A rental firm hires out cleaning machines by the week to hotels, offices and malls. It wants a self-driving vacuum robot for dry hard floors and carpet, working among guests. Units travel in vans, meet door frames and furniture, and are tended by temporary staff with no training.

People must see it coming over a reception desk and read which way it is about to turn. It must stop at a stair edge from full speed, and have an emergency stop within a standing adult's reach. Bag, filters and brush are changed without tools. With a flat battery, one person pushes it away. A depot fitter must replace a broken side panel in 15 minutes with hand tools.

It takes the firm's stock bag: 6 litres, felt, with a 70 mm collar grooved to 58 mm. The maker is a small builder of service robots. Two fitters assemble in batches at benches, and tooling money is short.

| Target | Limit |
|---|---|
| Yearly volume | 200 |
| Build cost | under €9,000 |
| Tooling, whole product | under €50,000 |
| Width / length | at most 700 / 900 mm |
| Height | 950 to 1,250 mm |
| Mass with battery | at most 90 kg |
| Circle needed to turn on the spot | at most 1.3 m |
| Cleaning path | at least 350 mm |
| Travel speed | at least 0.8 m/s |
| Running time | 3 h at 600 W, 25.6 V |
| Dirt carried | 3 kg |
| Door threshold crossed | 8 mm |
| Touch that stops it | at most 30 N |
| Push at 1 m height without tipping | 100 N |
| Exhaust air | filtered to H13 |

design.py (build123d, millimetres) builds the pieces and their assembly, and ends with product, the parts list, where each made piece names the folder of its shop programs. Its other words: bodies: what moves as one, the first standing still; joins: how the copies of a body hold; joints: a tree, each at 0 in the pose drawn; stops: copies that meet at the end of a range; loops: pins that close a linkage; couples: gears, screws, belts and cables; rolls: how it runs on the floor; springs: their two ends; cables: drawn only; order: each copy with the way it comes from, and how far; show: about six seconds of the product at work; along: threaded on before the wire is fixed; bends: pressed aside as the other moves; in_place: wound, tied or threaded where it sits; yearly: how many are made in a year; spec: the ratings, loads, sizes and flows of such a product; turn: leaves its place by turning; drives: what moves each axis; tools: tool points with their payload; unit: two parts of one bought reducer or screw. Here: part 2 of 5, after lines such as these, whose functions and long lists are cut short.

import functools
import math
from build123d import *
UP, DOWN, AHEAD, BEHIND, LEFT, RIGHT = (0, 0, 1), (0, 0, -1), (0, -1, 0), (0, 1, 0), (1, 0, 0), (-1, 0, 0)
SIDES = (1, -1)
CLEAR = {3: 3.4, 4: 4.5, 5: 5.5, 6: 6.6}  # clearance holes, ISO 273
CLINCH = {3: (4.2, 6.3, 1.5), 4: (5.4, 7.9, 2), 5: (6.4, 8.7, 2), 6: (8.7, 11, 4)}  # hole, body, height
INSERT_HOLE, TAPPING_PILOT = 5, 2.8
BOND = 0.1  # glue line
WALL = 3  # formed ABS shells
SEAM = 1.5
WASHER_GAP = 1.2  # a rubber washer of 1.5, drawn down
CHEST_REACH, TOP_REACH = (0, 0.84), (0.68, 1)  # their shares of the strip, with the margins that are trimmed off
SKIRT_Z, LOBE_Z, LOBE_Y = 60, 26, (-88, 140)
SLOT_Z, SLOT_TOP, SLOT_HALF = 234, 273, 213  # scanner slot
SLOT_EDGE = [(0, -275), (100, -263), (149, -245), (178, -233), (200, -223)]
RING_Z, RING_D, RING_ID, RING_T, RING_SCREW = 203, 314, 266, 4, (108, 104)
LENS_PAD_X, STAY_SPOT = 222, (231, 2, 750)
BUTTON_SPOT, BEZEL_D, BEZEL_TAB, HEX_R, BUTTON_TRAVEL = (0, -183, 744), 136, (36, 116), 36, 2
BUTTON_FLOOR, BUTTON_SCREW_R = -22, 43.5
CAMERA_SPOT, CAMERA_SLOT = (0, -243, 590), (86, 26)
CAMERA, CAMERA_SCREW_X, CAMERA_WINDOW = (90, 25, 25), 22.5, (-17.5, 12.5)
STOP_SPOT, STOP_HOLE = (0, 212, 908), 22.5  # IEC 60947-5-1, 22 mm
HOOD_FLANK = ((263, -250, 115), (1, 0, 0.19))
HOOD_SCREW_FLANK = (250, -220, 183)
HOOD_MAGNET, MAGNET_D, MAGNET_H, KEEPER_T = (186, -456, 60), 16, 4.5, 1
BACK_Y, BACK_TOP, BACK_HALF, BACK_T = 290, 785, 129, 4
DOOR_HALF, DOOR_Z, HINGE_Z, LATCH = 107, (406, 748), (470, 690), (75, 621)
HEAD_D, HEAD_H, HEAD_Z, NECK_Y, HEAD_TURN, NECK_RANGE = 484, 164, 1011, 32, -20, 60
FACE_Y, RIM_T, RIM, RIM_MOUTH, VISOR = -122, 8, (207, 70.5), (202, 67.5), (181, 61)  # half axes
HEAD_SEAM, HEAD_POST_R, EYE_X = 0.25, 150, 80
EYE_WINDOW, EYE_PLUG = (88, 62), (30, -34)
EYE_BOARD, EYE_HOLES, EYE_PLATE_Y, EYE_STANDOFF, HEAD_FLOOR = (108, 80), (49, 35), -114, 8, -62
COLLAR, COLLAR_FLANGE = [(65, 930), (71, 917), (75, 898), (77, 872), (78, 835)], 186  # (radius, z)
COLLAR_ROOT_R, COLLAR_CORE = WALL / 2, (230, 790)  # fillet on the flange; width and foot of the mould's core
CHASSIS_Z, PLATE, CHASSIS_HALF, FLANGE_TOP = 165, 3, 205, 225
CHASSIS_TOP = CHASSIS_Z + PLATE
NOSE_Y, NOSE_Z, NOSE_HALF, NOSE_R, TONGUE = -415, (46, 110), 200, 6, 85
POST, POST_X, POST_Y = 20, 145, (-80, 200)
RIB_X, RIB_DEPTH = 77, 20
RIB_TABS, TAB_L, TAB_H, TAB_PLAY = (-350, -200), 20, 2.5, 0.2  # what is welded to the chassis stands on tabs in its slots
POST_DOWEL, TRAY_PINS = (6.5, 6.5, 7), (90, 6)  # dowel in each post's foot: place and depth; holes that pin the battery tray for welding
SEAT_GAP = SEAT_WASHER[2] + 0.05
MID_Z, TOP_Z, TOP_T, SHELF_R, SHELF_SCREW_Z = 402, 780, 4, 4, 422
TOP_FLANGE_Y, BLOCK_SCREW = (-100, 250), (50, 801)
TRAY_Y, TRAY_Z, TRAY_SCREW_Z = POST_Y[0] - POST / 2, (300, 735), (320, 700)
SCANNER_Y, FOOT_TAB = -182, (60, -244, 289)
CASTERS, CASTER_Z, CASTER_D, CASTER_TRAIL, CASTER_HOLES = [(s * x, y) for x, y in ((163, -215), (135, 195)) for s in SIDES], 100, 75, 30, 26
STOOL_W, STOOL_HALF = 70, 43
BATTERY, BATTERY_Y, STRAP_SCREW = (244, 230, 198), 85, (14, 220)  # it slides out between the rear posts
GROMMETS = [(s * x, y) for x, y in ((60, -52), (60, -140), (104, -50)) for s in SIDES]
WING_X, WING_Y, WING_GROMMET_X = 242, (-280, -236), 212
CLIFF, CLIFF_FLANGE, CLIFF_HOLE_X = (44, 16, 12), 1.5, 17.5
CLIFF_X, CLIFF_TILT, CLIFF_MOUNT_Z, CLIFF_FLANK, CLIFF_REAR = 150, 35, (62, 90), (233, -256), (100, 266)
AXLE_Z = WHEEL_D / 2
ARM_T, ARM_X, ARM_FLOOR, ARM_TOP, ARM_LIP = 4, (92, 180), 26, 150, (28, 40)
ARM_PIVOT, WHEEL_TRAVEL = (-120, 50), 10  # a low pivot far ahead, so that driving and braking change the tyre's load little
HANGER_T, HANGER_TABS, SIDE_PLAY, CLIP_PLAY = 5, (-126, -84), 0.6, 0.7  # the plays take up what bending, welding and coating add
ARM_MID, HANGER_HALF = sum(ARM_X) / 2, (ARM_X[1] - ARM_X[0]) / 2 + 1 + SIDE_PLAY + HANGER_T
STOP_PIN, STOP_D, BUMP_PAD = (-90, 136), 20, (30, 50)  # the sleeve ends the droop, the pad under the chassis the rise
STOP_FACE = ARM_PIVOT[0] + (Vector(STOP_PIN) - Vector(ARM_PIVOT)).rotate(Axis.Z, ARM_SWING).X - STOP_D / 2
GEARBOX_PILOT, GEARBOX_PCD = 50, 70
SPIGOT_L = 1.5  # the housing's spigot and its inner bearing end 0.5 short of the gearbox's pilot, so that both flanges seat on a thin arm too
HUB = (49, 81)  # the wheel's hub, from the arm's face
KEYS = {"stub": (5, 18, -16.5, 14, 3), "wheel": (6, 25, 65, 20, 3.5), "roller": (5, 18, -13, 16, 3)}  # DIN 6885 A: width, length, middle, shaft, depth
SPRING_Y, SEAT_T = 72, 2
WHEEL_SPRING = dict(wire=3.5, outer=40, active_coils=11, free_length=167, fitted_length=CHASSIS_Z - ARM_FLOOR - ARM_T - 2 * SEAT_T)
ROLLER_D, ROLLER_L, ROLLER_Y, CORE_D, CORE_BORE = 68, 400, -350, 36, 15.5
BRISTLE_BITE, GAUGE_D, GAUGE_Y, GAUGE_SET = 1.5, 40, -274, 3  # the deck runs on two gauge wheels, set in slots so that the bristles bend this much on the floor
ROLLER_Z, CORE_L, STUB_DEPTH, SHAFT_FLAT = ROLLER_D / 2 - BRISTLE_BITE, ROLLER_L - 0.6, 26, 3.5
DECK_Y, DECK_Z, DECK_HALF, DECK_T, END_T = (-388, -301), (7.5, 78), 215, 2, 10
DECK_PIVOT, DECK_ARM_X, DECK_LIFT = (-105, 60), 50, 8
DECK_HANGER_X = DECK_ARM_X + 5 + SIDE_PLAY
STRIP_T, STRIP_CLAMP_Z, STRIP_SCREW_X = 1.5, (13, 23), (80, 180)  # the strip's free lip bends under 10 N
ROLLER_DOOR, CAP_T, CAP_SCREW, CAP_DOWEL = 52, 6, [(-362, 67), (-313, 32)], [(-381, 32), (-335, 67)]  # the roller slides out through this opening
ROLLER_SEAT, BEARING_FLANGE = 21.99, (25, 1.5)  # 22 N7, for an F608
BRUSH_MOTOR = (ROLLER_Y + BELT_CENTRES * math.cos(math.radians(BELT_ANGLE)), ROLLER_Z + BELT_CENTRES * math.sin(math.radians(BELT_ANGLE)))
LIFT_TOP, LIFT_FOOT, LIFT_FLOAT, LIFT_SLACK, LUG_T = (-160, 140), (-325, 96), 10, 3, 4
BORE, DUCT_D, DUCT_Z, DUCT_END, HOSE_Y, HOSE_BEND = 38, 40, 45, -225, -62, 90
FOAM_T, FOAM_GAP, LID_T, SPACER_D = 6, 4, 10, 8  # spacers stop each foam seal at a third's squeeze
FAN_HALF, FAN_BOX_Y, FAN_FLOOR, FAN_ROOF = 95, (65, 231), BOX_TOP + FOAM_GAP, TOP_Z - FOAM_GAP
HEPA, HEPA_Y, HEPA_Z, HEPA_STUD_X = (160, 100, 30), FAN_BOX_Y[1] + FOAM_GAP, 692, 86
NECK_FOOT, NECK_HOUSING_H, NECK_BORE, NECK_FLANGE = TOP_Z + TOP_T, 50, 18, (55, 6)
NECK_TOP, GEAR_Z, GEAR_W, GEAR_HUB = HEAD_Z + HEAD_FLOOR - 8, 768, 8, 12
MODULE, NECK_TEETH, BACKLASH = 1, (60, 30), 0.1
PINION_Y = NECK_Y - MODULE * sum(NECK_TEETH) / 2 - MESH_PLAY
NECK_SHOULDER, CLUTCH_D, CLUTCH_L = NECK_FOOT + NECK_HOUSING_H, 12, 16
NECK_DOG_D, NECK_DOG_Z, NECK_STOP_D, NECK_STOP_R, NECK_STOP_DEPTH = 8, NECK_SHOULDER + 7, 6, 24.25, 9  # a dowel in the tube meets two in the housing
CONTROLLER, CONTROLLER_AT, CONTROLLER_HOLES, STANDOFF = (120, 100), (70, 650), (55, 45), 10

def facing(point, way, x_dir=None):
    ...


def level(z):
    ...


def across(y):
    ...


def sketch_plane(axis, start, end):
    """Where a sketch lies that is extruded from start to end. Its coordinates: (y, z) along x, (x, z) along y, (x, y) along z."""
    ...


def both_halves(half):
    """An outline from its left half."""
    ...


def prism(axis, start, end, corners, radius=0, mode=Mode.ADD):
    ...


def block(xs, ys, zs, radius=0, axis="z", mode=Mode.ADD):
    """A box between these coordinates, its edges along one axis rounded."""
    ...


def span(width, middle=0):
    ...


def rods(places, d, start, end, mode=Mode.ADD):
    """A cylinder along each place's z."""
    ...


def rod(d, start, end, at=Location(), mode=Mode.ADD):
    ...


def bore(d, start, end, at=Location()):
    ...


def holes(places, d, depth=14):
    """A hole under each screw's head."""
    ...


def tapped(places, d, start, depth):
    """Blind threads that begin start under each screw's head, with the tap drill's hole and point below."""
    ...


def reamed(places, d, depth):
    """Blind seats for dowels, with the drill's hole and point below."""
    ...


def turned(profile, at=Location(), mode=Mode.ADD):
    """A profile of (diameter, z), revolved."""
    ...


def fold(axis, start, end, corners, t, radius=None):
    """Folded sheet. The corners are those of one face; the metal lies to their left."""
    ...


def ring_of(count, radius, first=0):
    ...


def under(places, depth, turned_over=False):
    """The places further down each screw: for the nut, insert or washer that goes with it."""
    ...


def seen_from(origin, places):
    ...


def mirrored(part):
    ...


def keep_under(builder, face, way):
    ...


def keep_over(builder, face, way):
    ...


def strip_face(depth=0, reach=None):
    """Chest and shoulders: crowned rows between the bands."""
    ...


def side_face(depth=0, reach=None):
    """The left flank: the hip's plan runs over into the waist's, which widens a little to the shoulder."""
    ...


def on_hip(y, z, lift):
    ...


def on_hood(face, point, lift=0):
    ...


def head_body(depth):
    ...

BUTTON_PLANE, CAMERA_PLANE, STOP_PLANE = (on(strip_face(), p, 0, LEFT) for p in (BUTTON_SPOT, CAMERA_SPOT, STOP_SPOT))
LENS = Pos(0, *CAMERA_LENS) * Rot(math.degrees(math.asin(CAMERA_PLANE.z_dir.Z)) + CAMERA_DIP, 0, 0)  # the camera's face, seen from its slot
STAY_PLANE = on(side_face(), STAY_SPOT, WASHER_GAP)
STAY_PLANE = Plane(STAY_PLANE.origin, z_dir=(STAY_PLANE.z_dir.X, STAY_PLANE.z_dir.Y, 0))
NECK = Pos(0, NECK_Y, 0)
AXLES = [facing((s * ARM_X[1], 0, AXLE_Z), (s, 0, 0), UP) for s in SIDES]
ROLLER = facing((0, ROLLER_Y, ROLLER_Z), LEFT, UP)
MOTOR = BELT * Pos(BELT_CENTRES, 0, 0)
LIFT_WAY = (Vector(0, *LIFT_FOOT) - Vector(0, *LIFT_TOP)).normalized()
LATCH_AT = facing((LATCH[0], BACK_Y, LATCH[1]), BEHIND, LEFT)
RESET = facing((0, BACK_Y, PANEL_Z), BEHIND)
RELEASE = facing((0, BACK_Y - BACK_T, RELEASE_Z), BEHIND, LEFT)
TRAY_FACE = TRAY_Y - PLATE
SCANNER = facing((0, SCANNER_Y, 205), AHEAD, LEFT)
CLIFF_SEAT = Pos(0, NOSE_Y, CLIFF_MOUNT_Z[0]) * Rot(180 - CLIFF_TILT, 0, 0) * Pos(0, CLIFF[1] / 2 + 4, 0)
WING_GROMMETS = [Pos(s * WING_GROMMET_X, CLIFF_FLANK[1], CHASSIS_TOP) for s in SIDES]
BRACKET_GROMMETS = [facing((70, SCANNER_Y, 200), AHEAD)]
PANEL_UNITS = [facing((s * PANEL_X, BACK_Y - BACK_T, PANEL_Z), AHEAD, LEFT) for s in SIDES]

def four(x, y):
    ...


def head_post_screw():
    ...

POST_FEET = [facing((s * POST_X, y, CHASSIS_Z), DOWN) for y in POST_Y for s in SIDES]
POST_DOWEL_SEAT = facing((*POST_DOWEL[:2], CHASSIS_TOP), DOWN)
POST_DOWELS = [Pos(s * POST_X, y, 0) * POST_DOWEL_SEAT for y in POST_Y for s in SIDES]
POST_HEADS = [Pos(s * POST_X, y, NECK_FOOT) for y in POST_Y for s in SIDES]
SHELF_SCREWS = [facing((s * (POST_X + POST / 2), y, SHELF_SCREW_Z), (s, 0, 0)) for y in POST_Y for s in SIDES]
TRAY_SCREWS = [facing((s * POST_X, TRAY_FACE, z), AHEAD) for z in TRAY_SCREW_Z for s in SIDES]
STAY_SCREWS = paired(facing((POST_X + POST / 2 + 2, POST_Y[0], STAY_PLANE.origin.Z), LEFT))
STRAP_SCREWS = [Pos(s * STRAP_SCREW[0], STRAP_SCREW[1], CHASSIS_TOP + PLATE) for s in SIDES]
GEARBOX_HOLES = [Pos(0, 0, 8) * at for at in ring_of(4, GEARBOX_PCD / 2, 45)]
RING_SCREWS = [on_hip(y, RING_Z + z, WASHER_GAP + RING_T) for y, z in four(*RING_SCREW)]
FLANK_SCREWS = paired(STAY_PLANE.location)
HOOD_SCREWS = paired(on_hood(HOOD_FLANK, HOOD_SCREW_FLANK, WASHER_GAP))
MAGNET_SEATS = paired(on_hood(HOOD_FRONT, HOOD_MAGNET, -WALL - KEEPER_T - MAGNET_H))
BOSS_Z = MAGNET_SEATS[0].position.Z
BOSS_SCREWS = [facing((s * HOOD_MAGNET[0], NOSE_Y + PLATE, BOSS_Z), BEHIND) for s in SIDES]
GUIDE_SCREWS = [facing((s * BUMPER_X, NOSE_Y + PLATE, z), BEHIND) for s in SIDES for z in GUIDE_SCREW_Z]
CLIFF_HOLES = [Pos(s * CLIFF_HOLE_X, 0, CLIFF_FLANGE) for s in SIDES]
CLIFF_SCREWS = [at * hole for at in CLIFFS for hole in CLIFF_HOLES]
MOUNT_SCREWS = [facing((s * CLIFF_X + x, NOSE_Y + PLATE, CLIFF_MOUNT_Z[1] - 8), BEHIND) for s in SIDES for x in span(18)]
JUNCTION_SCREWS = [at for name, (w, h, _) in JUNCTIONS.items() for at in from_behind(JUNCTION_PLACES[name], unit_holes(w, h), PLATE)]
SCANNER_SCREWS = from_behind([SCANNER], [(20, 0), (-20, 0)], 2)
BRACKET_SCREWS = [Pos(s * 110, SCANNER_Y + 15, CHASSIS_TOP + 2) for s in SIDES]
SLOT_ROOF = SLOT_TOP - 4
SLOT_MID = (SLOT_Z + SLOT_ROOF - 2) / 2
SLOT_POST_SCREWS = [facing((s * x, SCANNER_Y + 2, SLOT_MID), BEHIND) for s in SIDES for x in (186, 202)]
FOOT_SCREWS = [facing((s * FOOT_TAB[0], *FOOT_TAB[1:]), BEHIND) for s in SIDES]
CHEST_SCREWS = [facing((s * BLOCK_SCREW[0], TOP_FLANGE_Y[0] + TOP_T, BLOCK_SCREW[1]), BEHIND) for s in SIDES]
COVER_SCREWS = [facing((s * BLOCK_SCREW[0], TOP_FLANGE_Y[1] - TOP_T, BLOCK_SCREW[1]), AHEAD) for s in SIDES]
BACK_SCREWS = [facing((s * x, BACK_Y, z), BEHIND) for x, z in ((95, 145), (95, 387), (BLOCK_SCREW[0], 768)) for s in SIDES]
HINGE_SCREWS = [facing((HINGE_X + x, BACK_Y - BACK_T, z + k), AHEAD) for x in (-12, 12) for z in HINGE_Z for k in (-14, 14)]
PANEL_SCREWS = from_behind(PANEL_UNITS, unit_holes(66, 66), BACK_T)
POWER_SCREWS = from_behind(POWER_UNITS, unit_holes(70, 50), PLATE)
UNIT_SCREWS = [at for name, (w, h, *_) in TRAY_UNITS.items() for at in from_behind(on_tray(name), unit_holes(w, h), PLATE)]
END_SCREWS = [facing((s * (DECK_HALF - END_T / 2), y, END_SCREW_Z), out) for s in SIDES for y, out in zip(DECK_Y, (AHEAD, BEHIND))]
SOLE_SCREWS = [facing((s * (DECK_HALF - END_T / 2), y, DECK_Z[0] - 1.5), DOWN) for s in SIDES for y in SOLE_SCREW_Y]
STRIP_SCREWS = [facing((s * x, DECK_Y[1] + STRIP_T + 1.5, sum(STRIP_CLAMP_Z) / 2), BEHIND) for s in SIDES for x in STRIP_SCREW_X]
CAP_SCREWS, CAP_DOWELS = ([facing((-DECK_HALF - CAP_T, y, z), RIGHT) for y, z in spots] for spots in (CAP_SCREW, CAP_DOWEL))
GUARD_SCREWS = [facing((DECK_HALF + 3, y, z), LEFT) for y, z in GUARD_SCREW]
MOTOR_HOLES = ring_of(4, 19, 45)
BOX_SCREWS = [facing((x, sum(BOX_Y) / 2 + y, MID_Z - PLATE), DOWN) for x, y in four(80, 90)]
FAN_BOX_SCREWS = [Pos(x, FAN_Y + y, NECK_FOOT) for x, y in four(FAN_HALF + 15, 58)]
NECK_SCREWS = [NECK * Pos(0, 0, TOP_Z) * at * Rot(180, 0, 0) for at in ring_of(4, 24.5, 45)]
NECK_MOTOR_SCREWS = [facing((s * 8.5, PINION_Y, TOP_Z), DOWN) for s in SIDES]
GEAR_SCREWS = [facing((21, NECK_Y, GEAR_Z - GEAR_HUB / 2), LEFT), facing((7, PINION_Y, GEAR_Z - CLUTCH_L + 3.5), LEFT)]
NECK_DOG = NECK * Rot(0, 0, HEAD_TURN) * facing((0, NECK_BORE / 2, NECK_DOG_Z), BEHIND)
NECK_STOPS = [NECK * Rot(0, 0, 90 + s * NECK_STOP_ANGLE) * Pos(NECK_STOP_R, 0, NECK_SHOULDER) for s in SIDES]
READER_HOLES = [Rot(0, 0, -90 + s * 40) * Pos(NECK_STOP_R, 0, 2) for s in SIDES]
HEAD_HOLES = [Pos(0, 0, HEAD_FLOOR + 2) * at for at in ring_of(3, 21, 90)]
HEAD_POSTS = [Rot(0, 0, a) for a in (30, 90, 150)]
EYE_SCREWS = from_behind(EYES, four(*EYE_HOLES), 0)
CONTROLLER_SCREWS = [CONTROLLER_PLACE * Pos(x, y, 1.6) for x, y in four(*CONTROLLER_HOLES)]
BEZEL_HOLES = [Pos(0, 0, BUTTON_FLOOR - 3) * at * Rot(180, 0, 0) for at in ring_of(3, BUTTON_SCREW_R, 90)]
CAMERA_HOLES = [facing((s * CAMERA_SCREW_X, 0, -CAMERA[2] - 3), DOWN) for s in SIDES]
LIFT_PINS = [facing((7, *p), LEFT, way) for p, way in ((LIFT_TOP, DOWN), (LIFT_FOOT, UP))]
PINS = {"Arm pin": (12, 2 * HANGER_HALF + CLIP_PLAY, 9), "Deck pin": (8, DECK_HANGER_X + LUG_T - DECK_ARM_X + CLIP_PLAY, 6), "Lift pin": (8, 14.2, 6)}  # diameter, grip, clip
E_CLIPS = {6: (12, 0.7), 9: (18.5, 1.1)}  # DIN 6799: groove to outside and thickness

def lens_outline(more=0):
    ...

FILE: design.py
@functools.cache
def make_shoulder_lens_left():
    reach, flange, plug = (0.8, 1), lens_outline(6), lens_outline(-0.4)
    with BuildPart() as rim:
        extrude(Plane.YZ.offset(200) * flange, 50, dir=LEFT)
        split(bisect_by=level(STAY_SPOT[2] + 11), keep=Keep.TOP)
        keep_under(rim, side_face(WALL + BOND, reach), LEFT)
    with BuildPart() as lens:
        extrude(Plane.YZ.offset(199) * plug, 50, dir=LEFT)
        keep_under(lens, side_face(0, reach), LEFT)
        add(rim.part)
        keep_over(lens, side_face(WALL + 2, reach), LEFT)
        block((LENS_PAD_X, LENS_PAD_X + 6), (-10, 40), (786, 798))  # seat of the lamp
    return lens.part


def make_shoulder_lens_right():
    return mirrored(make_shoulder_lens_left())


def chest_from(plane, depth, reach=CHEST_REACH):
    return plane.to_local_coords(strip_face(depth, reach))


def make_bezel():
    with BuildPart() as bezel:
        with BuildSketch(Plane.XY.offset(-40)) as outline:
            Circle(BEZEL_D / 2)
            Polygon(*both_halves([(BEZEL_D / 2 * math.cos(math.radians(17)), BEZEL_D / 2 * math.sin(math.radians(17))), BEZEL_TAB]), align=None)
            fillet(outline.vertices().group_by(Axis.Y)[-1], 6)
        extrude(amount=60)
        keep_under(bezel, chest_from(BUTTON_PLANE, -2.8), UP)
        turned([(0, -30), (BEZEL_D - 5, -30), (BEZEL_D - 5, 4), (BEZEL_D - 11, 8), (BEZEL_D - 19, 8), (BEZEL_D - 32, 3.5), (0, 3.5)])
        keep_over(bezel, chest_from(BUTTON_PLANE, -0.6), UP)
        rod(2 * HEX_R + 11, BUTTON_FLOOR, 2)  # skirt
        rods(ring_of(3, BUTTON_SCREW_R, 90), 8, BUTTON_FLOOR, 2)
        bore(2 * HEX_R + 6, BUTTON_FLOOR, 1)
        with BuildSketch():
            RegularPolygon(HEX_R + 0.6, 6)
        extrude(amount=10, mode=Mode.SUBTRACT)
        holes(BEZEL_HOLES, TAPPING_PILOT, 16)
    return bezel.part


def make_chest_button():
    with BuildPart() as button:
        with BuildSketch():
            RegularPolygon(HEX_R, 6)
        extrude(amount=7)
        with BuildSketch(Plane.XY.offset(7)):
            RegularPolygon(HEX_R, 6)
        with BuildSketch(Plane.XY.offset(11)):
            RegularPolygon(HEX_R - 11, 6)
        loft()
        rod(2 * HEX_R + 5, -1.2, 0.8)
        with BuildSketch(Plane.XY.offset(-2)):
            RegularPolygon(HEX_R - 5, 6)
        extrude(amount=8.5, mode=Mode.SUBTRACT)
        rod(13, -14, 7)  # socket on the switch
        bore(8 + 2 * BOND, -14, -8)
    return button.part


def make_button_housing():
    with BuildPart() as flange:
        rod(126, -20, 5)
        keep_over(flange, chest_from(BUTTON_PLANE, WALL + 3), UP)
    with BuildPart() as housing:
        rod(109, BUTTON_FLOOR - 3, 6)
        add(flange.part)
        keep_under(housing, chest_from(BUTTON_PLANE, WALL + BOND), UP)
        bore(104, BUTTON_FLOOR, 10)
        bore(16, -40, 0)
        holes(BEZEL_HOLES, 3.8, 4)
    return housing.part


def make_camera_mount():  # camera and window slide in from the side
    (width, height, depth), (low, high) = CAMERA, CAMERA_WINDOW
    with BuildPart() as housing:
        block(span(width + 7), (low - 3.5, high + 3.5), (-depth - 3, 5))
    with BuildPart() as pocket:
        block((-width / 2 - 0.5, width), (low - 0.5, high + 0.5), (-depth, 2.2))
    with BuildPart() as mount:
        block(span(width + 16), span(48), (-14, 6), 8)
        add(LENS * housing.part)
        keep_under(mount, chest_from(CAMERA_PLANE, WALL + BOND), UP)
        add(LENS * pocket.part, mode=Mode.SUBTRACT)
        with BuildSketch():
            SlotOverall(CAMERA_SLOT[0] - 2, CAMERA_SLOT[1] - 2)
        extrude(amount=-20, mode=Mode.SUBTRACT)
        holes([LENS * at for at in CAMERA_HOLES], CLEAR[3], 4)
        bore(16, -depth - 4, 1 - depth, LENS)
    return mount.part


def make_camera_window():
    with BuildPart() as window:
        block(span(CAMERA[0]), CAMERA_WINDOW, (0, 2), 4)
    return window.part


def collar_cone(depth):
    with BuildPart() as cone:
        with BuildSketch(Plane(NECK * Plane.XZ.location)):
            with BuildLine():
                flank = Spline(*[(r - depth, z) for r, z in COLLAR])
                Polyline(flank @ 0, (0, COLLAR[0][1]), (0, COLLAR[-1][1]), flank @ 1)
            make_face()
        revolve(axis=NECK.z_axis)
    return cone.part


def collar_root(builder):
    """Where the cone rises from the flange."""
    return builder.faces().filter_by(GeomType.BSPLINE).sort_by(SortBy.AREA)[-1].inner_wires()[0].edges()


def collar_outside():
    with BuildPart() as outside:
        turned([(0, 820), (COLLAR_FLANGE + 4, 820), (COLLAR_FLANGE, 928), (0, 928)], NECK)  # the flange is glued under the chest
        keep_under(outside, strip_face(WALL + BOND, CHEST_REACH), UP)
        add(collar_cone(0))
        fillet(collar_root(outside), COLLAR_ROOT_R)
    return outside.part


def collar_inside():
    """The bore, and all that lies under the flange."""
    with BuildPart() as inside:
        block(span(COLLAR_CORE[0]), span(COLLAR_CORE[0], NECK_Y), (COLLAR_CORE[1], COLLAR[0][1]))
        keep_under(inside, strip_face(2 * WALL, CHEST_REACH), UP)
        add(collar_cone(WALL))
        fillet(collar_root(inside), COLLAR_ROOT_R + WALL)
    return inside.part


def make_neck_collar():
    with BuildPart() as collar:
        add(collar_outside())
        add(collar_inside(), mode=Mode.SUBTRACT)
    return collar.part


def make_chest_foot():
    with BuildPart() as foot:
        block(span(2 * FOOT_TAB[0] + 24), (-290, FOOT_TAB[1] - 2), span(22, FOOT_TAB[2]))
        keep_under(foot, strip_face(WALL + BOND, CHEST_REACH), AHEAD)
        block(span(2 * FOOT_TAB[0] - 24), (-262, -240), span(30, FOOT_TAB[2]), 4, mode=Mode.SUBTRACT)
        holes(FOOT_SCREWS, INSERT_HOLE, 13)
    return foot.part


def make_chest_block():
    with BuildPart() as head:
        block(span(2 * BLOCK_SCREW[0] + 24), (TOP_FLANGE_Y[0] - 20, TOP_FLANGE_Y[0]), (BLOCK_SCREW[1] - 10, 829))
        keep_under(head, strip_face(WALL + BOND, CHEST_REACH), UP)
        block(span(2 * BLOCK_SCREW[0] - 24), (-130, -90), (780, 811), 4, "y", Mode.SUBTRACT)
        holes(CHEST_SCREWS, INSERT_HOLE, 14)
    return head.part


def make_cover_block():
    with BuildPart() as cover:
        block(span(2 * BLOCK_SCREW[0] + 24), (TOP_FLANGE_Y[1], BACK_Y + 10), (BLOCK_SCREW[1] - 9, 830))
        keep_under(cover, strip_face(WALL + BOND, TOP_REACH), BEHIND)
        block(span(2 * BLOCK_SCREW[0] + 24), (BACK_Y - BACK_T - 16, BACK_Y - BACK_T), (758, BACK_TOP))
        block(span(2 * BLOCK_SCREW[0] + 24), (BACK_Y - BACK_T - 16, BACK_Y - BACK_T - 4), (BACK_TOP, BLOCK_SCREW[1] - 9))
        block(span(2 * BLOCK_SCREW[0] - 24), (240, 300), (750, 800), 4, "y", Mode.SUBTRACT)
        block(span(2 * BLOCK_SCREW[0] - 24), (240, 274), (750, 840), 4, mode=Mode.SUBTRACT)
        holes(COVER_SCREWS, INSERT_HOLE, 14)
        holes(BACK_SCREWS[4:], INSERT_HOLE, 15)
    return cover.part


def make_stop_prop():  # takes a blow on the stop button down to the top shelf
    with BuildPart() as prop:
        block(span(84), span(14, STOP_SPOT[1] - 9), (NECK_FOOT, 940))
        keep_under(prop, strip_face(WALL + BOND, TOP_REACH), UP)
        block(span(40), span(20, STOP_SPOT[1] - 9), (NECK_FOOT + 20, 950), 6, "y", Mode.SUBTRACT)
    return prop.part


def make_back_panel():
    with BuildPart() as panel:
        block(span(2 * BACK_HALF), (BACK_Y - BACK_T, BACK_Y), (SKIRT_Z, BACK_TOP), 4, "y")
        block(span(2 * DOOR_HALF), span(20, BACK_Y), DOOR_Z, 12, "y", Mode.SUBTRACT)
        holes(BACK_SCREWS + PANEL_SCREWS + HINGE_SCREWS[:4], CLEAR[4])
        holes(PANEL_UNITS, 41)
        holes([RESET], 16.2)
        holes(under([RELEASE], -BACK_T), 34)
    return panel.part


def make_door():
    with BuildPart() as door:
        block(span(2 * (DOOR_HALF - SEAM)), (BACK_Y - BACK_T, BACK_Y), (DOOR_Z[0] + SEAM, DOOR_Z[1] - SEAM), 12 - SEAM, "y")
        with BuildSketch(Plane.XZ.offset(-BACK_Y)):
            with Locations((0, HEPA_Z)), GridLocations(76, 11, 2, 8):
                SlotOverall(68, 6)
        extrude(amount=BACK_T, mode=Mode.SUBTRACT)
        holes(HINGE_SCREWS[4:], CLEAR[4])
        holes([LATCH_AT], 20)
    return door.part


def make_door_stop():
    with BuildPart() as stop:
        block((DOOR_HALF - 12, BACK_HALF - 2), (BACK_Y - 2 * BACK_T, BACK_Y - BACK_T), span(30, LATCH[1]), 3, "y")
    return stop.part


# ================================================================ head and neck
def head_half(side):
    with BuildPart() as half:
        add(head_body(0))
        add(head_body(WALL), mode=Mode.SUBTRACT)
        block(span(600), (FACE_Y + BOND, 300), (side * HEAD_SEAM, side * 100), mode=Mode.INTERSECT)
    return half.part


def make_head_top():
    return head_half(1)


def make_head_bottom():
    with BuildPart() as bottom:
        add(head_half(-1))
        bore(NECK_FLANGE[0] + 5, -100, 0)
        holes([at * head_post_screw() for at in HEAD_POSTS], CLEAR[4], 8)
    return bottom.part


def make_face_rim():
    with BuildPart() as rim:
        with BuildSketch():
            Ellipse(*RIM)
        extrude(amount=RIM_T)
        with BuildSketch(Plane.XY.offset(1)):
            Ellipse(*VISOR)
        with BuildSketch(Plane.XY.offset(RIM_T)):
            Ellipse(*RIM_MOUTH)
        loft(ruled=True, mode=Mode.SUBTRACT)
        with BuildSketch():
            Ellipse(*VISOR)
        extrude(amount=2, mode=Mode.SUBTRACT)
        split(bisect_by=across(HEAD_SEAM), keep=Keep.TOP)
    return rim.part


def make_visor():
    with BuildPart() as visor:
        with BuildSketch():
            Ellipse(VISOR[0] + 8, VISOR[1] + 4)
        extrude(amount=2)
    return visor.part


def make_head_base():
    with BuildPart() as base:
        rod(120, -100, HEAD_FLOOR - 9)
        rod(NECK_FLANGE[0] + 17, -100, HEAD_FLOOR)
        add(head_body(WALL + BOND), mode=Mode.INTERSECT)
        bore(NECK_FLANGE[0] + 0.4, -100, NECK_TOP - HEAD_Z)
        bore(NECK_BORE + 2, -100, 0)
        holes(HEAD_HOLES, CLEAR[4])
    return base.part


def make_head_post():
    at = Pos(HEAD_POST_R, 0, 0)
    with BuildPart() as post:
        turned([(0, -90), (18, -90), (18, 40), (34, 50), (34, 90), (0, 90)], at)
        add(head_body(WALL + BOND), mode=Mode.INTERSECT)
        holes([head_post_screw()], TAPPING_PILOT, 19)
    return post.part


def make_eye_bracket():
    with BuildPart() as bracket:
        with BuildSketch(sketch_plane("y", EYE_PLATE_Y, EYE_PLATE_Y + 2)):
            Ellipse(VISOR[0] + 14, VISOR[1] + 5)
            split(bisect_by=across(HEAD_FLOOR + 5))
            with Locations((EYE_X, 0), (-EYE_X, 0)):
                RectangleRounded(*EYE_WINDOW, 2, mode=Mode.SUBTRACT)
        extrude(amount=2)
        fold("x", -36, 36, [(EYE_PLATE_Y, -45), (EYE_PLATE_Y, HEAD_FLOOR), (34, HEAD_FLOOR)], 2)
        holes(HEAD_HOLES, CLEAR[4])
        bore(NECK_BORE + 12, -70, -50)  # the cable runs on the base's bore, clear of this edge
        holes(EYE_SCREWS, CLINCH[3][0])
    return bracket.part


def bare_board(size, hole_spots):
    with BuildPart() as board:
        block(span(size[0]), span(size[1]), (0, 1.6))
        holes([Pos(x, y, 1.6) for x, y in hole_spots], 3.2)
    return board.part


def make_eye_board():
    return bare_board(EYE_BOARD, four(*EYE_HOLES))


def make_base_controller():
    return bare_board(CONTROLLER, four(*CONTROLLER_HOLES))


def revolved(profile):
    with BuildPart() as piece:
        turned(profile)
    return piece.part


NECK_TUBE_L, NECK_JOURNAL = NECK_TOP - GEAR_Z + GEAR_HUB, NECK_FOOT + NECK_HOUSING_H - GEAR_Z + GEAR_HUB
NECK_TUBE = [(NECK_BORE, 0), (24, 0), (24.99, 0.5), (24.99, NECK_JOURNAL), (28.5, NECK_JOURNAL), (28.5, NECK_JOURNAL + 1), (30, NECK_JOURNAL + 2),
             (30, NECK_TUBE_L - 14), (25.07, NECK_TUBE_L - 14), (25.07, NECK_TUBE_L - 0.5), (24, NECK_TUBE_L), (NECK_BORE, NECK_TUBE_L)]
NECK_HUB = [(26, -14), (33, -14), (34, -13.5), (34, -NECK_FLANGE[1]), (NECK_FLANGE[0], -NECK_FLANGE[1]), (NECK_FLANGE[0], -0.5), (NECK_FLANGE[0] - 1, 0), (25, 0), (25, -13.5)]
NECK_HOUSING = [(36.99, 0), (60, 0), (60, NECK_HOUSING_H - 1), (58, NECK_HOUSING_H), (38, NECK_HOUSING_H), (36.99, NECK_HOUSING_H - 0.5)]


def make_neck_tube():
    with BuildPart() as tube:
        turned(NECK_TUBE)
        holes(seen_from(NECK * Pos(0, 0, GEAR_Z - GEAR_HUB), GEAR_SCREWS[:1]), 4.1)  # the gear's screw goes in here: it drives the head, and keeps it on
        bore(NECK_DOG_D, -3, 10, (NECK * Pos(0, 0, GEAR_Z - GEAR_HUB)).inverse() * NECK_DOG)
    return tube.part


def make_neck_flange():
    with BuildPart() as flange:
        turned(NECK_HUB)
        holes(ring_of(3, 21, 90), 4, 7)
    return flange.part


def make_neck_housing():  # seats for 6805
    with BuildPart() as housing:
        turned(NECK_HOUSING)
        tapped(seen_from(NECK * Pos(0, 0, NECK_FOOT), NECK_SCREWS), 4, TOP_T, 11)
        tapped([Pos(0, 0, NECK_HOUSING_H) * at for at in READER_HOLES], 3, 2, 8)
        reamed(seen_from(NECK * Pos(0, 0, NECK_FOOT), NECK_STOPS), NECK_STOP_D, NECK_STOP_DEPTH + 1)
    return housing.part


NECK_SPACING = NECK_HOUSING_H - 14


def make_neck_spacer():  # between the outer rings
    return revolved([(31, 0), (35, 0), (35, NECK_SPACING), (31, NECK_SPACING)])


def make_neck_sleeve():  # between the inner rings
    return revolved([(26, 0), (28, 0), (28, NECK_SPACING), (26, NECK_SPACING)])


def gear_outline(teeth):
    """Involute teeth of 20 degrees, one centred on x."""
    pitch, pressure = MODULE * teeth / 2, math.radians(20)
    base, involute = pitch * math.cos(pressure), lambda a: math.tan(a) - a
    half = lambda r: (math.pi * MODULE / 2 - BACKLASH) / 2 / pitch + involute(pressure) - involute(math.acos(min(base / r, 1)))
    spot = lambda r, k, s: Vector(r, 0).rotate(Axis.Z, math.degrees(2 * math.pi * k / teeth + s * half(r)))
    radii = (pitch - 1.25 * MODULE, pitch, pitch + MODULE)
    edges = []
    for k in range(teeth):
        rising, falling = [spot(r, k, -1) for r in radii], [spot(r, k, 1) for r in reversed(radii)]
        edges += [Edge.make_three_point_arc(*rising), Edge.make_line(rising[-1], falling[0]), Edge.make_three_point_arc(*falling), Edge.make_line(falling[-1], spot(radii[0], k + 1, -1))]
    return Face(Wire(edges))


GEAR_NOSE = NECK_FOOT - GEAR_Z - 0.3


def make_neck_gear():
    with BuildPart() as gear:
        extrude(gear_outline(NECK_TEETH[0]), GEAR_W, dir=UP)
        rod(42, -GEAR_HUB, 0)
        rod(28.5, GEAR_W, GEAR_NOSE)
        bore(25, -GEAR_HUB, GEAR_NOSE)
        holes(seen_from(NECK * Pos(0, 0, GEAR_Z), GEAR_SCREWS[:1]), 4)
    return gear.part


def make_neck_pinion():
    with BuildPart() as pinion:
        extrude(gear_outline(NECK_TEETH[1]), GEAR_W, dir=UP)
        bore(CLUTCH_D, 0, GEAR_W)
    return pinion.part


# ================================================================ chassis and frame
HANGER_X = [s * ARM_MID + k * (HANGER_HALF - HANGER_T / 2) for s in SIDES for k in SIDES]
DECK_HANGERS_X, RIBS_X, LUG_TAB_Y = [s * (DECK_HANGER_X + LUG_T / 2) for s in SIDES], [s * (RIB_X + LUG_T / 2) for s in SIDES], LIFT_TOP[0] + 9
SHELL_POST_Y = RING_SCREW[0] + 20
BATTERY_PINS = [Pos(s * TRAY_PINS[0], BATTERY_Y, CHASSIS_TOP + 2) for s in SIDES]


def tabs(t, *ys):
    """On the upper edge of a plate that hangs under the chassis."""
    for y in ys:
        block(span(t), span(TAB_L, y), (CHASSIS_Z, CHASSIS_Z + TAB_H))


def slots(xs, ys, wide, long):
    with Locations(*[(x, y, CHASSIS_Z + PLATE / 2) for x in xs for y in ys]):
        Box(wide + TAB_PLAY, long + TAB_PLAY, PLATE, mode=Mode.SUBTRACT)


def make_chassis():
    flat, rear = CHASSIS_HALF - 2 * PLATE, BACK_Y - BACK_T
    flank = Plane(on_hood(HOOD_FLANK, HOOD_SCREW_FLANK, -WALL))
    flank_x = lambda z: flank.origin.X - (z - flank.origin.Z) * flank.z_dir.Z / flank.z_dir.X
    hood_tab = [(flank_x(CHASSIS_Z), CHASSIS_Z), (flank_x(194), 194)]
    with BuildPart() as chassis:
        prism("z", CHASSIS_Z, CHASSIS_TOP, both_halves([(TONGUE, NOSE_Y + 10), (TONGUE, -300), (flat, -262), (flat, 222), (120, rear - 2 * PLATE)]))
        prism("z", CHASSIS_Z, CHASSIS_TOP, both_halves([(WING_X - 4, WING_Y[0]), (WING_X, WING_Y[0] + 4), (WING_X, WING_Y[1])]))
        fold("y", -172, 215, [(-CHASSIS_HALF, FLANGE_TOP), (-CHASSIS_HALF, CHASSIS_Z), (CHASSIS_HALF, CHASSIS_Z), (CHASSIS_HALF, FLANGE_TOP)], PLATE)
        fold("y", *span(32, HOOD_SCREW_FLANK[1]), [*[(-x, z) for x, z in reversed(hood_tab)], *hood_tab], PLATE)
        fold("x", -120, 120, [(rear, 130), (rear, CHASSIS_TOP), (250, CHASSIS_TOP)], PLATE)
        fold("x", -TONGUE, TONGUE, [(-380, CHASSIS_TOP), (NOSE_Y, CHASSIS_TOP), (NOSE_Y, NOSE_Z[1] - 10)], PLATE)
        block(span(2 * NOSE_HALF), (NOSE_Y, NOSE_Y + PLATE), NOSE_Z, NOSE_R, "y")
        holes([Pos(0, HOSE_Y, CHASSIS_TOP)], 54)
        holes([Pos(x, y, CHASSIS_TOP) for x, y in GROMMETS], 26)
        holes([Pos(s * ARM_MID, SPRING_Y, CHASSIS_TOP) for s in SIDES], 10.2)
        holes(WING_GROMMETS, 14)
        holes(POST_FEET, CLEAR[6])
        rods(POST_DOWELS, 3.2, 0, PLATE, Mode.SUBTRACT)
        holes(BATTERY_PINS, TRAY_PINS[1])
        holes(BOSS_SCREWS, CLEAR[5])
        holes(GUIDE_SCREWS + MOUNT_SCREWS + POWER_SCREWS + JUNCTION_SCREWS[:2], CLEAR[4])
        holes([RELEASE], 16.2)
        holes(STRAP_SCREWS, CLINCH[6][0])
        holes(BRACKET_SCREWS, CLINCH[5][0])
        holes(HOOD_SCREWS + BACK_SCREWS[:2], CLINCH[4][0], 9)
        holes(CLIFF_SCREWS[4:], CLINCH[3][0])
        slots(HANGER_X, HANGER_TABS, HANGER_T, TAB_L)
        slots(DECK_HANGERS_X, DECK_PIVOT[:1], LUG_T, TAB_L)
        slots(RIBS_X, RIB_TABS, LUG_T, TAB_L)
        slots([0], [LUG_TAB_Y], LUG_T, TAB_L)
        for x, y in CASTERS:
            slots([x], span(2 * STOOL_HALF - PLATE, y), TAB_L, PLATE)
        with Locations(*[(x, y, RING_Z) for x, y in four(CHASSIS_HALF - PLATE / 2, SHELL_POST_Y - PLATE / 2)]):
            Box(PLATE, PLATE + TAB_PLAY, TAB_L + TAB_PLAY, mode=Mode.SUBTRACT)
    return chassis.part


def make_nose_rib():
    nose, tail, low = NOSE_Y + PLATE, POST_Y[0] + 12, CHASSIS_Z - RIB_DEPTH
    with BuildPart() as rib:
        prism("x", *span(LUG_T), [(tail, CHASSIS_Z), (nose + 4, CHASSIS_Z), (nose, CHASSIS_Z - 4), (nose, 66), (nose + 6, 66), (nose + 18, low - 17), (nose + 34, low), (tail, low)])
        tabs(LUG_T, *RIB_TABS)
    return rib.part


def make_arm_hanger():  # one cheek
    (y, z), (front, rear) = ARM_PIVOT, (HANGER_TABS[0] - 16, HANGER_TABS[1] + 16)
    with BuildPart() as hanger:
        prism("x", *span(HANGER_T), [(front, CHASSIS_Z), (y - 16, z - 8), (y - 8, z - 16), (y + 12, z - 16), (rear, STOP_PIN[1] - 10), (rear, CHASSIS_Z)])
        tabs(HANGER_T, *HANGER_TABS)
        rods([facing((0, *at), LEFT) for at in (ARM_PIVOT, STOP_PIN)], 12.2, *span(HANGER_T), Mode.SUBTRACT)
    return hanger.part


def make_deck_hanger():  # one cheek
    y, z = DECK_PIVOT
    with BuildPart() as hanger:
        prism("x", *span(LUG_T), [(y + reach, high) for reach, high in both_halves([(18, CHASSIS_Z), (14, z - 8), (8, z - 14)])])
        tabs(LUG_T, y)
        bore(8.2, *span(LUG_T), facing((0, y, z), LEFT))
    return hanger.part


def make_lift_lug():
    y, z = LIFT_TOP
    with BuildPart() as lug:
        prism("x", *span(LUG_T), [(y - 14, CHASSIS_Z), (y - 11, z - 11), (y + 11, z - 11), (y + 32, CHASSIS_Z)])
        tabs(LUG_T, LUG_TAB_Y)
        holes(LIFT_PINS[:1], 8.2)
    return lug.part


def make_caster_stool():
    high = CHASSIS_Z - CASTER_Z
    with BuildPart() as stool:
        fold("x", *span(STOOL_W), [(-STOOL_HALF, high), (-STOOL_HALF, 0), (STOOL_HALF, 0), (STOOL_HALF, high)], PLATE)
        for y in span(2 * STOOL_HALF - PLATE):
            block(span(TAB_L), span(PLATE, y), (high, high + TAB_H))
        holes([Pos(x, y, PLATE) for x, y in four(CASTER_HOLES, CASTER_HOLES)], CLINCH[6][0])
        bore(36, 0, PLATE)  # a driver reaches the rear post's screw through it
    return stool.part


def make_shell_post():
    seat = Plane(on_hip(RING_SCREW[0], RING_Z, -WALL - SEAT_GAP))
    along, web_y = Vector(-seat.z_dir.Y, seat.z_dir.X), SHELL_POST_Y
    tip, corner = seat.origin - along * 8, seat.origin + along * ((web_y - seat.origin.Y) / along.Y)
    high = RING_SCREW[1] + 8
    with BuildPart() as post:
        fold("z", -high, high, [(tip.X, tip.Y), (corner.X, corner.Y), (CHASSIS_HALF, web_y)], PLATE)
        prism("y", 0, 200, [(CHASSIS_HALF, -20), (255, -high), (300, -high), (300, high), (255, high), (CHASSIS_HALF, 20)], mode=Mode.INTERSECT)
        block((CHASSIS_HALF - TAB_H, CHASSIS_HALF), (web_y - PLATE, web_y), span(TAB_L))
        holes([Pos(0, 0, -RING_Z) * at for at in RING_SCREWS[:2]], CLINCH[4][0], 16)
    return post.part


def make_battery_tray():
    half, end = BATTERY[0] / 2 + 3, BATTERY[1] / 2
    with BuildPart() as tray:
        fold("y", 6 - end, end - 2, [(-half, 27), (-half, 0), (half, 0), (half, 27)], 2)
        fold("x", -100, 100, [(-end - 2, 27), (-end - 2, 0), (0, 0)], 2)
        holes(seen_from(Pos(0, BATTERY_Y, CHASSIS_TOP), BATTERY_PINS), TRAY_PINS[1])
    return tray.part

def make_battery_strap():
    leg, top = BATTERY[1] / 2, BATTERY[2] + 2 + FOAM_GAP
    with BuildPart() as strap:
        fold("x", -25, 25, [(leg - 46, top), (leg, top), (leg, 0), (leg + 32, 0)], PLATE)
        holes(seen_from(Pos(0, BATTERY_Y, CHASSIS_TOP), STRAP_SCREWS), CLEAR[6])
    return strap.part


def make_battery_pad():
    with BuildPart() as pad:
        block(span(46), span(36), (0, FOAM_T), 3)
    return pad.part


def frame_post(front):
    with BuildPart() as post:
        block(span(POST), span(POST), (CHASSIS_TOP, TOP_Z))
        tapped([facing((0, 0, CHASSIS_TOP), DOWN)], 6, 0, 24)
        reamed([POST_DOWEL_SEAT], 3, POST_DOWEL[2] + 1)
        tapped([Pos(0, 0, TOP_Z)], 6, 0, 16)
        bore(CLEAR[6], -POST, POST, facing((0, 0, SHELF_SCREW_Z), LEFT))
        if front:
            rods([facing((0, 0, z), AHEAD) for z in TRAY_SCREW_Z], 6, -POST, POST, Mode.SUBTRACT)
            bore(5, -POST, POST, facing((0, 0, STAY_PLANE.origin.Z), LEFT))
    return post.part


def make_front_post():
    return frame_post(True)


def make_rear_post():
    return frame_post(False)


def make_middle_shelf():
    half, low, rear = POST_X - POST / 2, MID_Z - PLATE, BACK_Y - BACK_T
    with BuildPart() as shelf:
        fold("y", TRAY_Y + 1, POST_Y[1] + 14, [(-half, SHELF_SCREW_Z + 14), (-half, low), (half, low), (half, SHELF_SCREW_Z + 14)], PLATE, SHELF_R)
        fold("x", -120, 120, [(rear, 378), (rear, MID_Z), (POST_Y[1], MID_Z)], PLATE, SHELF_R)
        block(span(54), (HOSE_Y - 60, HOSE_Y + 27), span(10, MID_Z), 26, mode=Mode.SUBTRACT)
        holes(SHELF_SCREWS, CLINCH[6][0], 24)
        holes(BACK_SCREWS[2:4], CLINCH[4][0], 8)
        holes(BOX_SCREWS + JUNCTION_SCREWS[2:], CLEAR[4])
    return shelf.part


def make_top_shelf():
    (front, rear), half, bend = TOP_FLANGE_Y, POST_X + 13, TOP_T + SHELF_R
    with BuildPart() as shelf:
        prism("z", TOP_Z, NECK_FOOT, both_halves([(half, front + bend), (half, POST_Y[1] + 12), (FAN_HALF + 25, rear - bend)]))
        fold("x", -70, 70, [(front, BLOCK_SCREW[1] + 11), (front, TOP_Z), (rear, TOP_Z), (rear, BLOCK_SCREW[1] + 11)], TOP_T, SHELF_R)
        holes([NECK * Pos(0, 0, NECK_FOOT)], 33)
        holes([Pos(0, PINION_Y, NECK_FOOT)], 7.2)
        holes([Pos(s * 70, -40, NECK_FOOT) for s in SIDES], 26)
        holes(POST_HEADS, CLEAR[6])
        holes(FAN_BOX_SCREWS, CLEAR[5])
        holes(NECK_SCREWS + CHEST_SCREWS + COVER_SCREWS, CLEAR[4])
        holes(NECK_MOTOR_SCREWS, CLEAR[3])
    return shelf.part


def make_electronics_tray():
    with BuildPart() as tray:
        block(span(2 * POST_X + POST + 4), (TRAY_FACE, TRAY_Y), TRAY_Z, 8, "y")
        holes(TRAY_SCREWS, CLEAR[6])
        holes(UNIT_SCREWS, CLEAR[4])
        holes(CONTROLLER_SCREWS, CLINCH[3][0])
    return tray.part


def make_shoulder_stay():
    seat, x = STAY_PLANE.offset(-WASHER_GAP - WALL - SEAT_GAP), POST_X + POST / 2
    inner = lambda along: tuple(seat.origin - seat.z_dir * 2 + Vector(UP).cross(seat.z_dir) * along)[:2]
    with BuildPart() as stay:
        fold("z", -9, 9, [inner(10), inner(-14), (x, POST_Y[0] + 18), (x, POST_Y[0] - 10)], 2)
        holes([Pos(0, 0, -seat.origin.Z) * STAY_SCREWS[0]], CLEAR[5])
        holes([Pos(0, 0, -seat.origin.Z) * FLANK_SCREWS[0]], CLINCH[4][0])
    return stay.part


def make_scanner_bracket():
    roof, (tab_x, tab_y, tab_z) = SLOT_ROOF, FOOT_TAB
    with BuildPart() as bracket:
        fold("x", -SLOT_HALF, SLOT_HALF, [(-290, roof), (SCANNER_Y, roof), (SCANNER_Y, CHASSIS_TOP), (SCANNER_Y + 26, CHASSIS_TOP)], 2)
        with BuildSketch():
            with BuildLine():
                edge = Spline(*both_halves(SLOT_EDGE[::-1]))
                Polyline(edge @ 1, (-SLOT_HALF, SCANNER_Y - 8), (-SLOT_HALF, 0), (SLOT_HALF, 0), (SLOT_HALF, SCANNER_Y - 8), edge @ 0)
            make_face()
        extrude(amount=300, mode=Mode.INTERSECT)
        prism("y", -300, 0, both_halves([(130, 160), (130, 185), (SLOT_HALF, SLOT_Z - 6), (SLOT_HALF, 300)]), mode=Mode.INTERSECT)
        for s in SIDES:  # tabs for the chest panel
            block(span(28, s * tab_x), (tab_y - 7, tab_y + 29), span(10, roof), mode=Mode.SUBTRACT)
            fold("x", *span(24, s * tab_x), [(tab_y - 10, roof), (tab_y, roof), (tab_y, tab_z + 9)], 2)
        holes(SCANNER_SCREWS + FOOT_SCREWS + SLOT_POST_SCREWS, CLEAR[4], 3)
        holes(BRACKET_SCREWS, CLEAR[5])
        holes([*BRACKET_GROMMETS, SCANNER], 20)
    return bracket.part


def make_slot_post():
    inner, outer = SLOT_EDGE[-2:]
    with BuildPart() as post:
        prism("z", *span(2 * (SLOT_MID - SLOT_Z)), [inner, outer, (SLOT_HALF, SCANNER_Y), (inner[0], SCANNER_Y)], 2)
        holes([Pos(0, 0, -SLOT_MID) * at for at in SLOT_POST_SCREWS[:2]], TAPPING_PILOT, 16)
    return post.part


def make_hood_boss():
    seat = Pos(-HOOD_MAGNET[0], -NOSE_Y, -BOSS_Z) * MAGNET_SEATS[0]
    with BuildPart() as boss:
        rod(16, 0, 60, facing((0, 0, 0), AHEAD))
        split(bisect_by=Plane(seat), keep=Keep.BOTTOM)
        tapped([seat], 4, 0, 10)
        tapped([facing((0, 0, 0), BEHIND)], 5, 0, 11)
    return boss.part


def make_cliff_mount():
    (_, rear, low), (_, front, z) = ((CLIFF_SEAT * Pos(0, y, 0)).position for y in span(CLIFF[1] + 4))
    high = CLIFF_MOUNT_Z[1]
    with BuildPart() as mount:
        prism("x", *span(CLIFF[0] + 2), [(rear, low), (NOSE_Y, low), (NOSE_Y, high), (front, high), (front, z)])
        holes([CLIFF_SEAT * at for at in CLIFF_HOLES], 4, CLIFF_FLANGE + 6)
        holes([Pos(-CLIFF_X, 0, 0) * at for at in MOUNT_SCREWS[:2]], TAPPING_PILOT, PLATE + 13)
    return mount.part


# ================================================================ drive units
@functools.cache
def make_swing_arm_left():
    (inner, outer), (y, z), top = ARM_X, ARM_PIVOT, ARM_TOP - 2 * ARM_T
    with BuildPart() as arm:
        fold("y", y - 18, y + 34, [(inner, z + 18), (inner, ARM_FLOOR), (outer, ARM_FLOOR), (outer, top)], ARM_T)
        fold("y", y + 34, SPRING_Y + 26, [(inner + 2 * ARM_T + 2, ARM_FLOOR), (outer, ARM_FLOOR), (outer, top)], ARM_T)
        prism("x", 0, 200, [(y - 18, 0), (y - 18, z + 18), (y - 4, top), (36, top), (SPRING_Y + 28, ARM_FLOOR + 24), (SPRING_Y + 28, 0)], mode=Mode.INTERSECT)
        fold("y", *span(ARM_LIP[1]), [(outer, AXLE_Z), (outer, ARM_TOP), (outer - ARM_LIP[0], ARM_TOP)], ARM_T)
        block((0, 200), (STOP_FACE, STOP_PIN[0] + STOP_D), (STOP_PIN[1] - 16, ARM_TOP), 4, "x", Mode.SUBTRACT)
        bore(14, 0, 200, facing((0, y, z), LEFT))
        holes(AXLES[:1], GEARBOX_PILOT + 0.2, 6)
        holes([AXLES[0] * at for at in GEARBOX_HOLES], CLEAR[5])
        holes([Pos(ARM_MID, SPRING_Y, ARM_FLOOR + ARM_T)], 10.2)
    return arm.part


def make_swing_arm_right():
    return mirrored(make_swing_arm_left())


BEARING_HOUSING = [(43, -SPIGOT_L), (GEARBOX_PILOT - 1, -SPIGOT_L), (GEARBOX_PILOT, 0.5 - SPIGOT_L), (GEARBOX_PILOT, 0), (84, 0), (84, 8), (52, 8), (52, 45), (50, 46), (35, 46), (35, 38),
                   (41.99, 38), (41.99, 0.5 - SPIGOT_L)]
WHEEL_SHAFT = [(0, -30), (13, -30), (13.98, -29.5), (13.98, -3), (19, -3), (20.01, -2.5), (20.01, 12 - SPIGOT_L), (25, 12 - SPIGOT_L), (25, 26), (20.01, 26), (20.01, 38), (19.98, 39),
               (19.98, HUB[1] - 1), (19, HUB[1] - 0.5), (0, HUB[1] - 0.5)]
HAIR_GUARD = [(20, 38), (24, 38), (25, 39), (25, HUB[0] - 2), (58, HUB[0] - 2), (58, HUB[0]), (20, HUB[0])]
SPRING_SEAT = [(0, -PLATE), (9.4, -PLATE), (10.3, -PLATE + 0.5), (10.3, 0), (40, 0), (40, SEAT_T), (32.4, SEAT_T), (32.4, 8), (29, 10), (0, 10)]


def make_bearing_housing():  # seats for 6004 and a seal 25 x 35 x 7
    with BuildPart() as housing:
        turned(BEARING_HOUSING)
        holes(GEARBOX_HOLES, CLEAR[5], 9)
    return housing.part


def key_seat(name):
    """Where a key lies in its shaft."""
    _, _, middle, shaft, depth = KEYS[name]
    return facing((shaft / 2 - depth, 0, middle), LEFT, UP)


def keyway(name):
    width, length, *_ = KEYS[name]
    with BuildSketch(Plane(key_seat(name))) as slot:
        SlotOverall(length, width)
    extrude(slot.sketch, width, mode=Mode.SUBTRACT)


def make_wheel_shaft():
    with BuildPart() as shaft:
        turned(WHEEL_SHAFT)
        keyway("stub")
        keyway("wheel")
        tapped([Pos(0, 0, HUB[1] - 0.5)], 8, 0, 15)
    return shaft.part


def make_hair_guard():
    return revolved(HAIR_GUARD)


def make_spring_seat():
    return revolved(SPRING_SEAT)


def make_stop_sleeve():
    return flat_ring(STOP_D, PINS["Arm pin"][0], 2 * (HANGER_HALF - HANGER_T) - 1)


def pin_profile(name):
    """A headed pin with a groove for its DIN 6799 clip."""
    d, grip, groove = PINS[name]
    shank, past = d - 0.05, grip + E_CLIPS[groove][1] + 0.05
    return [(0, 3), (d + 3, 3), (d + 4, 2.5), (d + 4, 0), (shank, 0), (shank, -grip), (groove, -grip), (groove, -past), (shank, -past), (shank, -past - 2), (shank - 1, -past - 2.5), (0, -past - 2.5)]


def make_arm_pin():
    return revolved(pin_profile("Arm pin"))


def make_deck_pin():
    return revolved(pin_profile("Deck pin"))


def make_lift_pin():
    return revolved(pin_profile("Lift pin"))


def coil(spring):
    bore_d = spring["outer"] - 2 * spring["wire"]
    return revolved([(bore_d, 0), (spring["outer"], 0), (spring["outer"], spring["fitted_length"]), (bore_d, spring["fitted_length"])])


def make_wheel_spring():
    return coil(WHEEL_SPRING)


# ================================================================ cleaning deck
def make_deck_housing():
    (front, rear), (low, top) = DECK_Y, DECK_Z
    with BuildPart() as housing:
        fold("x", -DECK_HALF, DECK_HALF, [(rear, low), (rear, top), (front, top), (front, low)], DECK_T)
        holes([facing((0, rear, DUCT_Z), BEHIND)], BORE)
        holes(END_SCREWS, CLEAR[4])
        holes(STRIP_SCREWS, CLINCH[4][0])
    return housing.part


def make_deck_arm():
    y, z = DECK_PIVOT
    with BuildPart() as arm:
        with BuildSketch(Plane.YZ):
            Polygon((DECK_Y[1], 30), (y, z - 13), (y, z + 13), (DECK_Y[1], DECK_Z[1] - 6), align=None)
            with Locations(DECK_PIVOT):
                Circle(13)
                Circle(5, mode=Mode.SUBTRACT)
            with Locations((GAUGE_Y, GAUGE_D / 2 + 10)):
                RectangleRounded(24, 44, 6)
            with Locations((GAUGE_Y, GAUGE_D / 2)):
                SlotCenterToCenter(2 * GAUGE_SET, CLEAR[6], rotation=90, mode=Mode.SUBTRACT)
        extrude(amount=LUG_T)
    return arm.part


def make_deck_lug():
    (y, z), slot = LIFT_FOOT, Vector(LIFT_WAY.Y, LIFT_WAY.Z) * LIFT_FLOAT
    with BuildPart() as lug:
        prism("x", *span(LUG_T), [(y - 38, DECK_Z[1]), (y + 16, DECK_Z[1]), (y + 10, z + 11), (y - 20, z + 9)])
        with BuildSketch(Plane.YZ):
            SlotCenterPoint(Vector(LIFT_FOOT) + slot / 2, LIFT_FOOT, 8.2)  # the deck floats in this slot
        extrude(amount=LUG_T, both=True, mode=Mode.SUBTRACT)
    return lug.part


def make_duct():
    return revolved([(BORE, 0), (DUCT_D, 0), (DUCT_D, DUCT_END - DECK_Y[1]), (BORE, DUCT_END - DECK_Y[1])])


def make_motor_plate():
    y, z = BRUSH_MOTOR
    with BuildPart() as plate:
        prism("x", DECK_HALF - LUG_T, DECK_HALF, [(y - 40, DECK_Z[1]), (y + 1, DECK_Z[1]), (y + 30, z - 20), (y + 30, z + 30), (y - 26, z + 30), (y - 44, z - 4)])
        with BuildSketch(Plane(MOTOR)):
            SlotOverall(26, 22)
            with Locations(*[at.position for at in MOTOR_HOLES]):
                SlotOverall(CLEAR[4] + 4, CLEAR[4])  # to tension the belt
        extrude(amount=-LUG_T, mode=Mode.SUBTRACT)
        holes(GUARD_SCREWS[1:], 4)
    return plate.part


def deck_end(s):
    """A plate that fills the housing's left (1) or right (-1) end, tapped for housing and sole."""
    (front, rear), (low, top), own = DECK_Y, DECK_Z, slice(1 - s, 3 - s)
    front, rear, top = front + DECK_T + 0.1, rear - DECK_T - 0.1, top - DECK_T - 0.2
    prism("x", *span(END_T, s * (DECK_HALF - END_T / 2)), [(front, low), (rear, low), (rear, top - 3), (rear - 3, top), (front + 3, top), (front, top - 3)])
    tapped(END_SCREWS[own], 4, DECK_T + 0.1, 10)
    tapped(SOLE_SCREWS[own], 4, 1.5, 10)


def make_end_plate():  # seat for F608
    with BuildPart() as plate:
        deck_end(1)
        bore(ROLLER_SEAT, 0, 300, ROLLER)
        holes(GUARD_SCREWS[:1], 4)
    return plate.part


def make_end_frame():
    with BuildPart() as frame:
        deck_end(-1)
        block((-300, 0), span(ROLLER_DOOR, ROLLER_Y), (0, ROLLER_Z + ROLLER_DOOR / 2), 2, "x", Mode.SUBTRACT)
        holes(CAP_SCREWS + CAP_DOWELS, 4, CAP_T + END_T)
    return frame.part


def make_roller_cap():  # seat for F608; it comes off by hand with its bearing and stub
    with BuildPart() as cap:
        block((-DECK_HALF - CAP_T, -DECK_HALF), (DECK_Y[0], DECK_Y[1] - DECK_T), (DECK_Z[0] + 0.5, DECK_Z[1]), 5, "x")
        bore(ROLLER_SEAT, -300, 0, ROLLER)
        holes(CAP_SCREWS, CLEAR[4])
        holes(CAP_DOWELS, 4.2)
    return cap.part


def make_sole_plate():
    (front, rear), low = DECK_Y, DECK_Z[0] - 1.5
    with BuildPart() as sole:
        fold("x", -DECK_HALF - 2, DECK_HALF + 2, [(front - 11, low + 7), (front - 2, low), (rear - 1, low)], 1.5)
        block(span(ROLLER_L + 4), span(56, ROLLER_Y), span(10, low), 4, mode=Mode.SUBTRACT)
        holes(SOLE_SCREWS, CLEAR[4])
    return sole.part


def make_rear_strip():
    with BuildPart() as strip:
        block(span(2 * DECK_HALF), (DECK_Y[1], DECK_Y[1] + STRIP_T), (0, STRIP_CLAMP_Z[1]))
        holes(STRIP_SCREWS, CLEAR[4])
    return strip.part


def make_strip_clamp():
    with BuildPart() as clamp:
        block(span(2 * DECK_HALF), (DECK_Y[1] + STRIP_T, DECK_Y[1] + STRIP_T + 1.5), STRIP_CLAMP_Z, 2, "y")
        holes(STRIP_SCREWS, CLEAR[4])
    return clamp.part


BRUSH_SLOT = [(12, 3.2), (16, 3.2), (16, 1.8), (CORE_D / 2 + 1, 1.8)]  # half of the channel for a strip brush


def make_roller_core():  # it slides onto the two keyed stubs; its keyways lie opposite, for balance
    width, _, _, seat, depth = KEYS["roller"]
    with BuildPart() as core:
        with BuildSketch():
            Circle(CORE_D / 2)
            Circle(CORE_BORE / 2, mode=Mode.SUBTRACT)
            with PolarLocations(0, 2):
                Rectangle(seat / 2 - depth + width + 0.3, width + 0.1, align=(Align.MIN, Align.CENTER), mode=Mode.SUBTRACT)
            with PolarLocations(0, 4, 45):
                Polygon(*BRUSH_SLOT, *[(x, -y) for x, y in reversed(BRUSH_SLOT)], align=None, mode=Mode.SUBTRACT)
        extrude(amount=CORE_L / 2, both=True)
        rods([Location(), Rot(180, 0, 0)], seat, CORE_L / 2 - STUB_DEPTH - 2, CORE_L / 2, Mode.SUBTRACT)
    return core.part


STUB_SHOULDERS = {side: x - BEARING_FLANGE[1] - ROLLER_L / 2 for side, x in (("drive", DECK_HALF - END_T), ("idle", DECK_HALF))}
STUB_ENDS, FLAT_L = {"drive": 31, "idle": 21.5}, 12
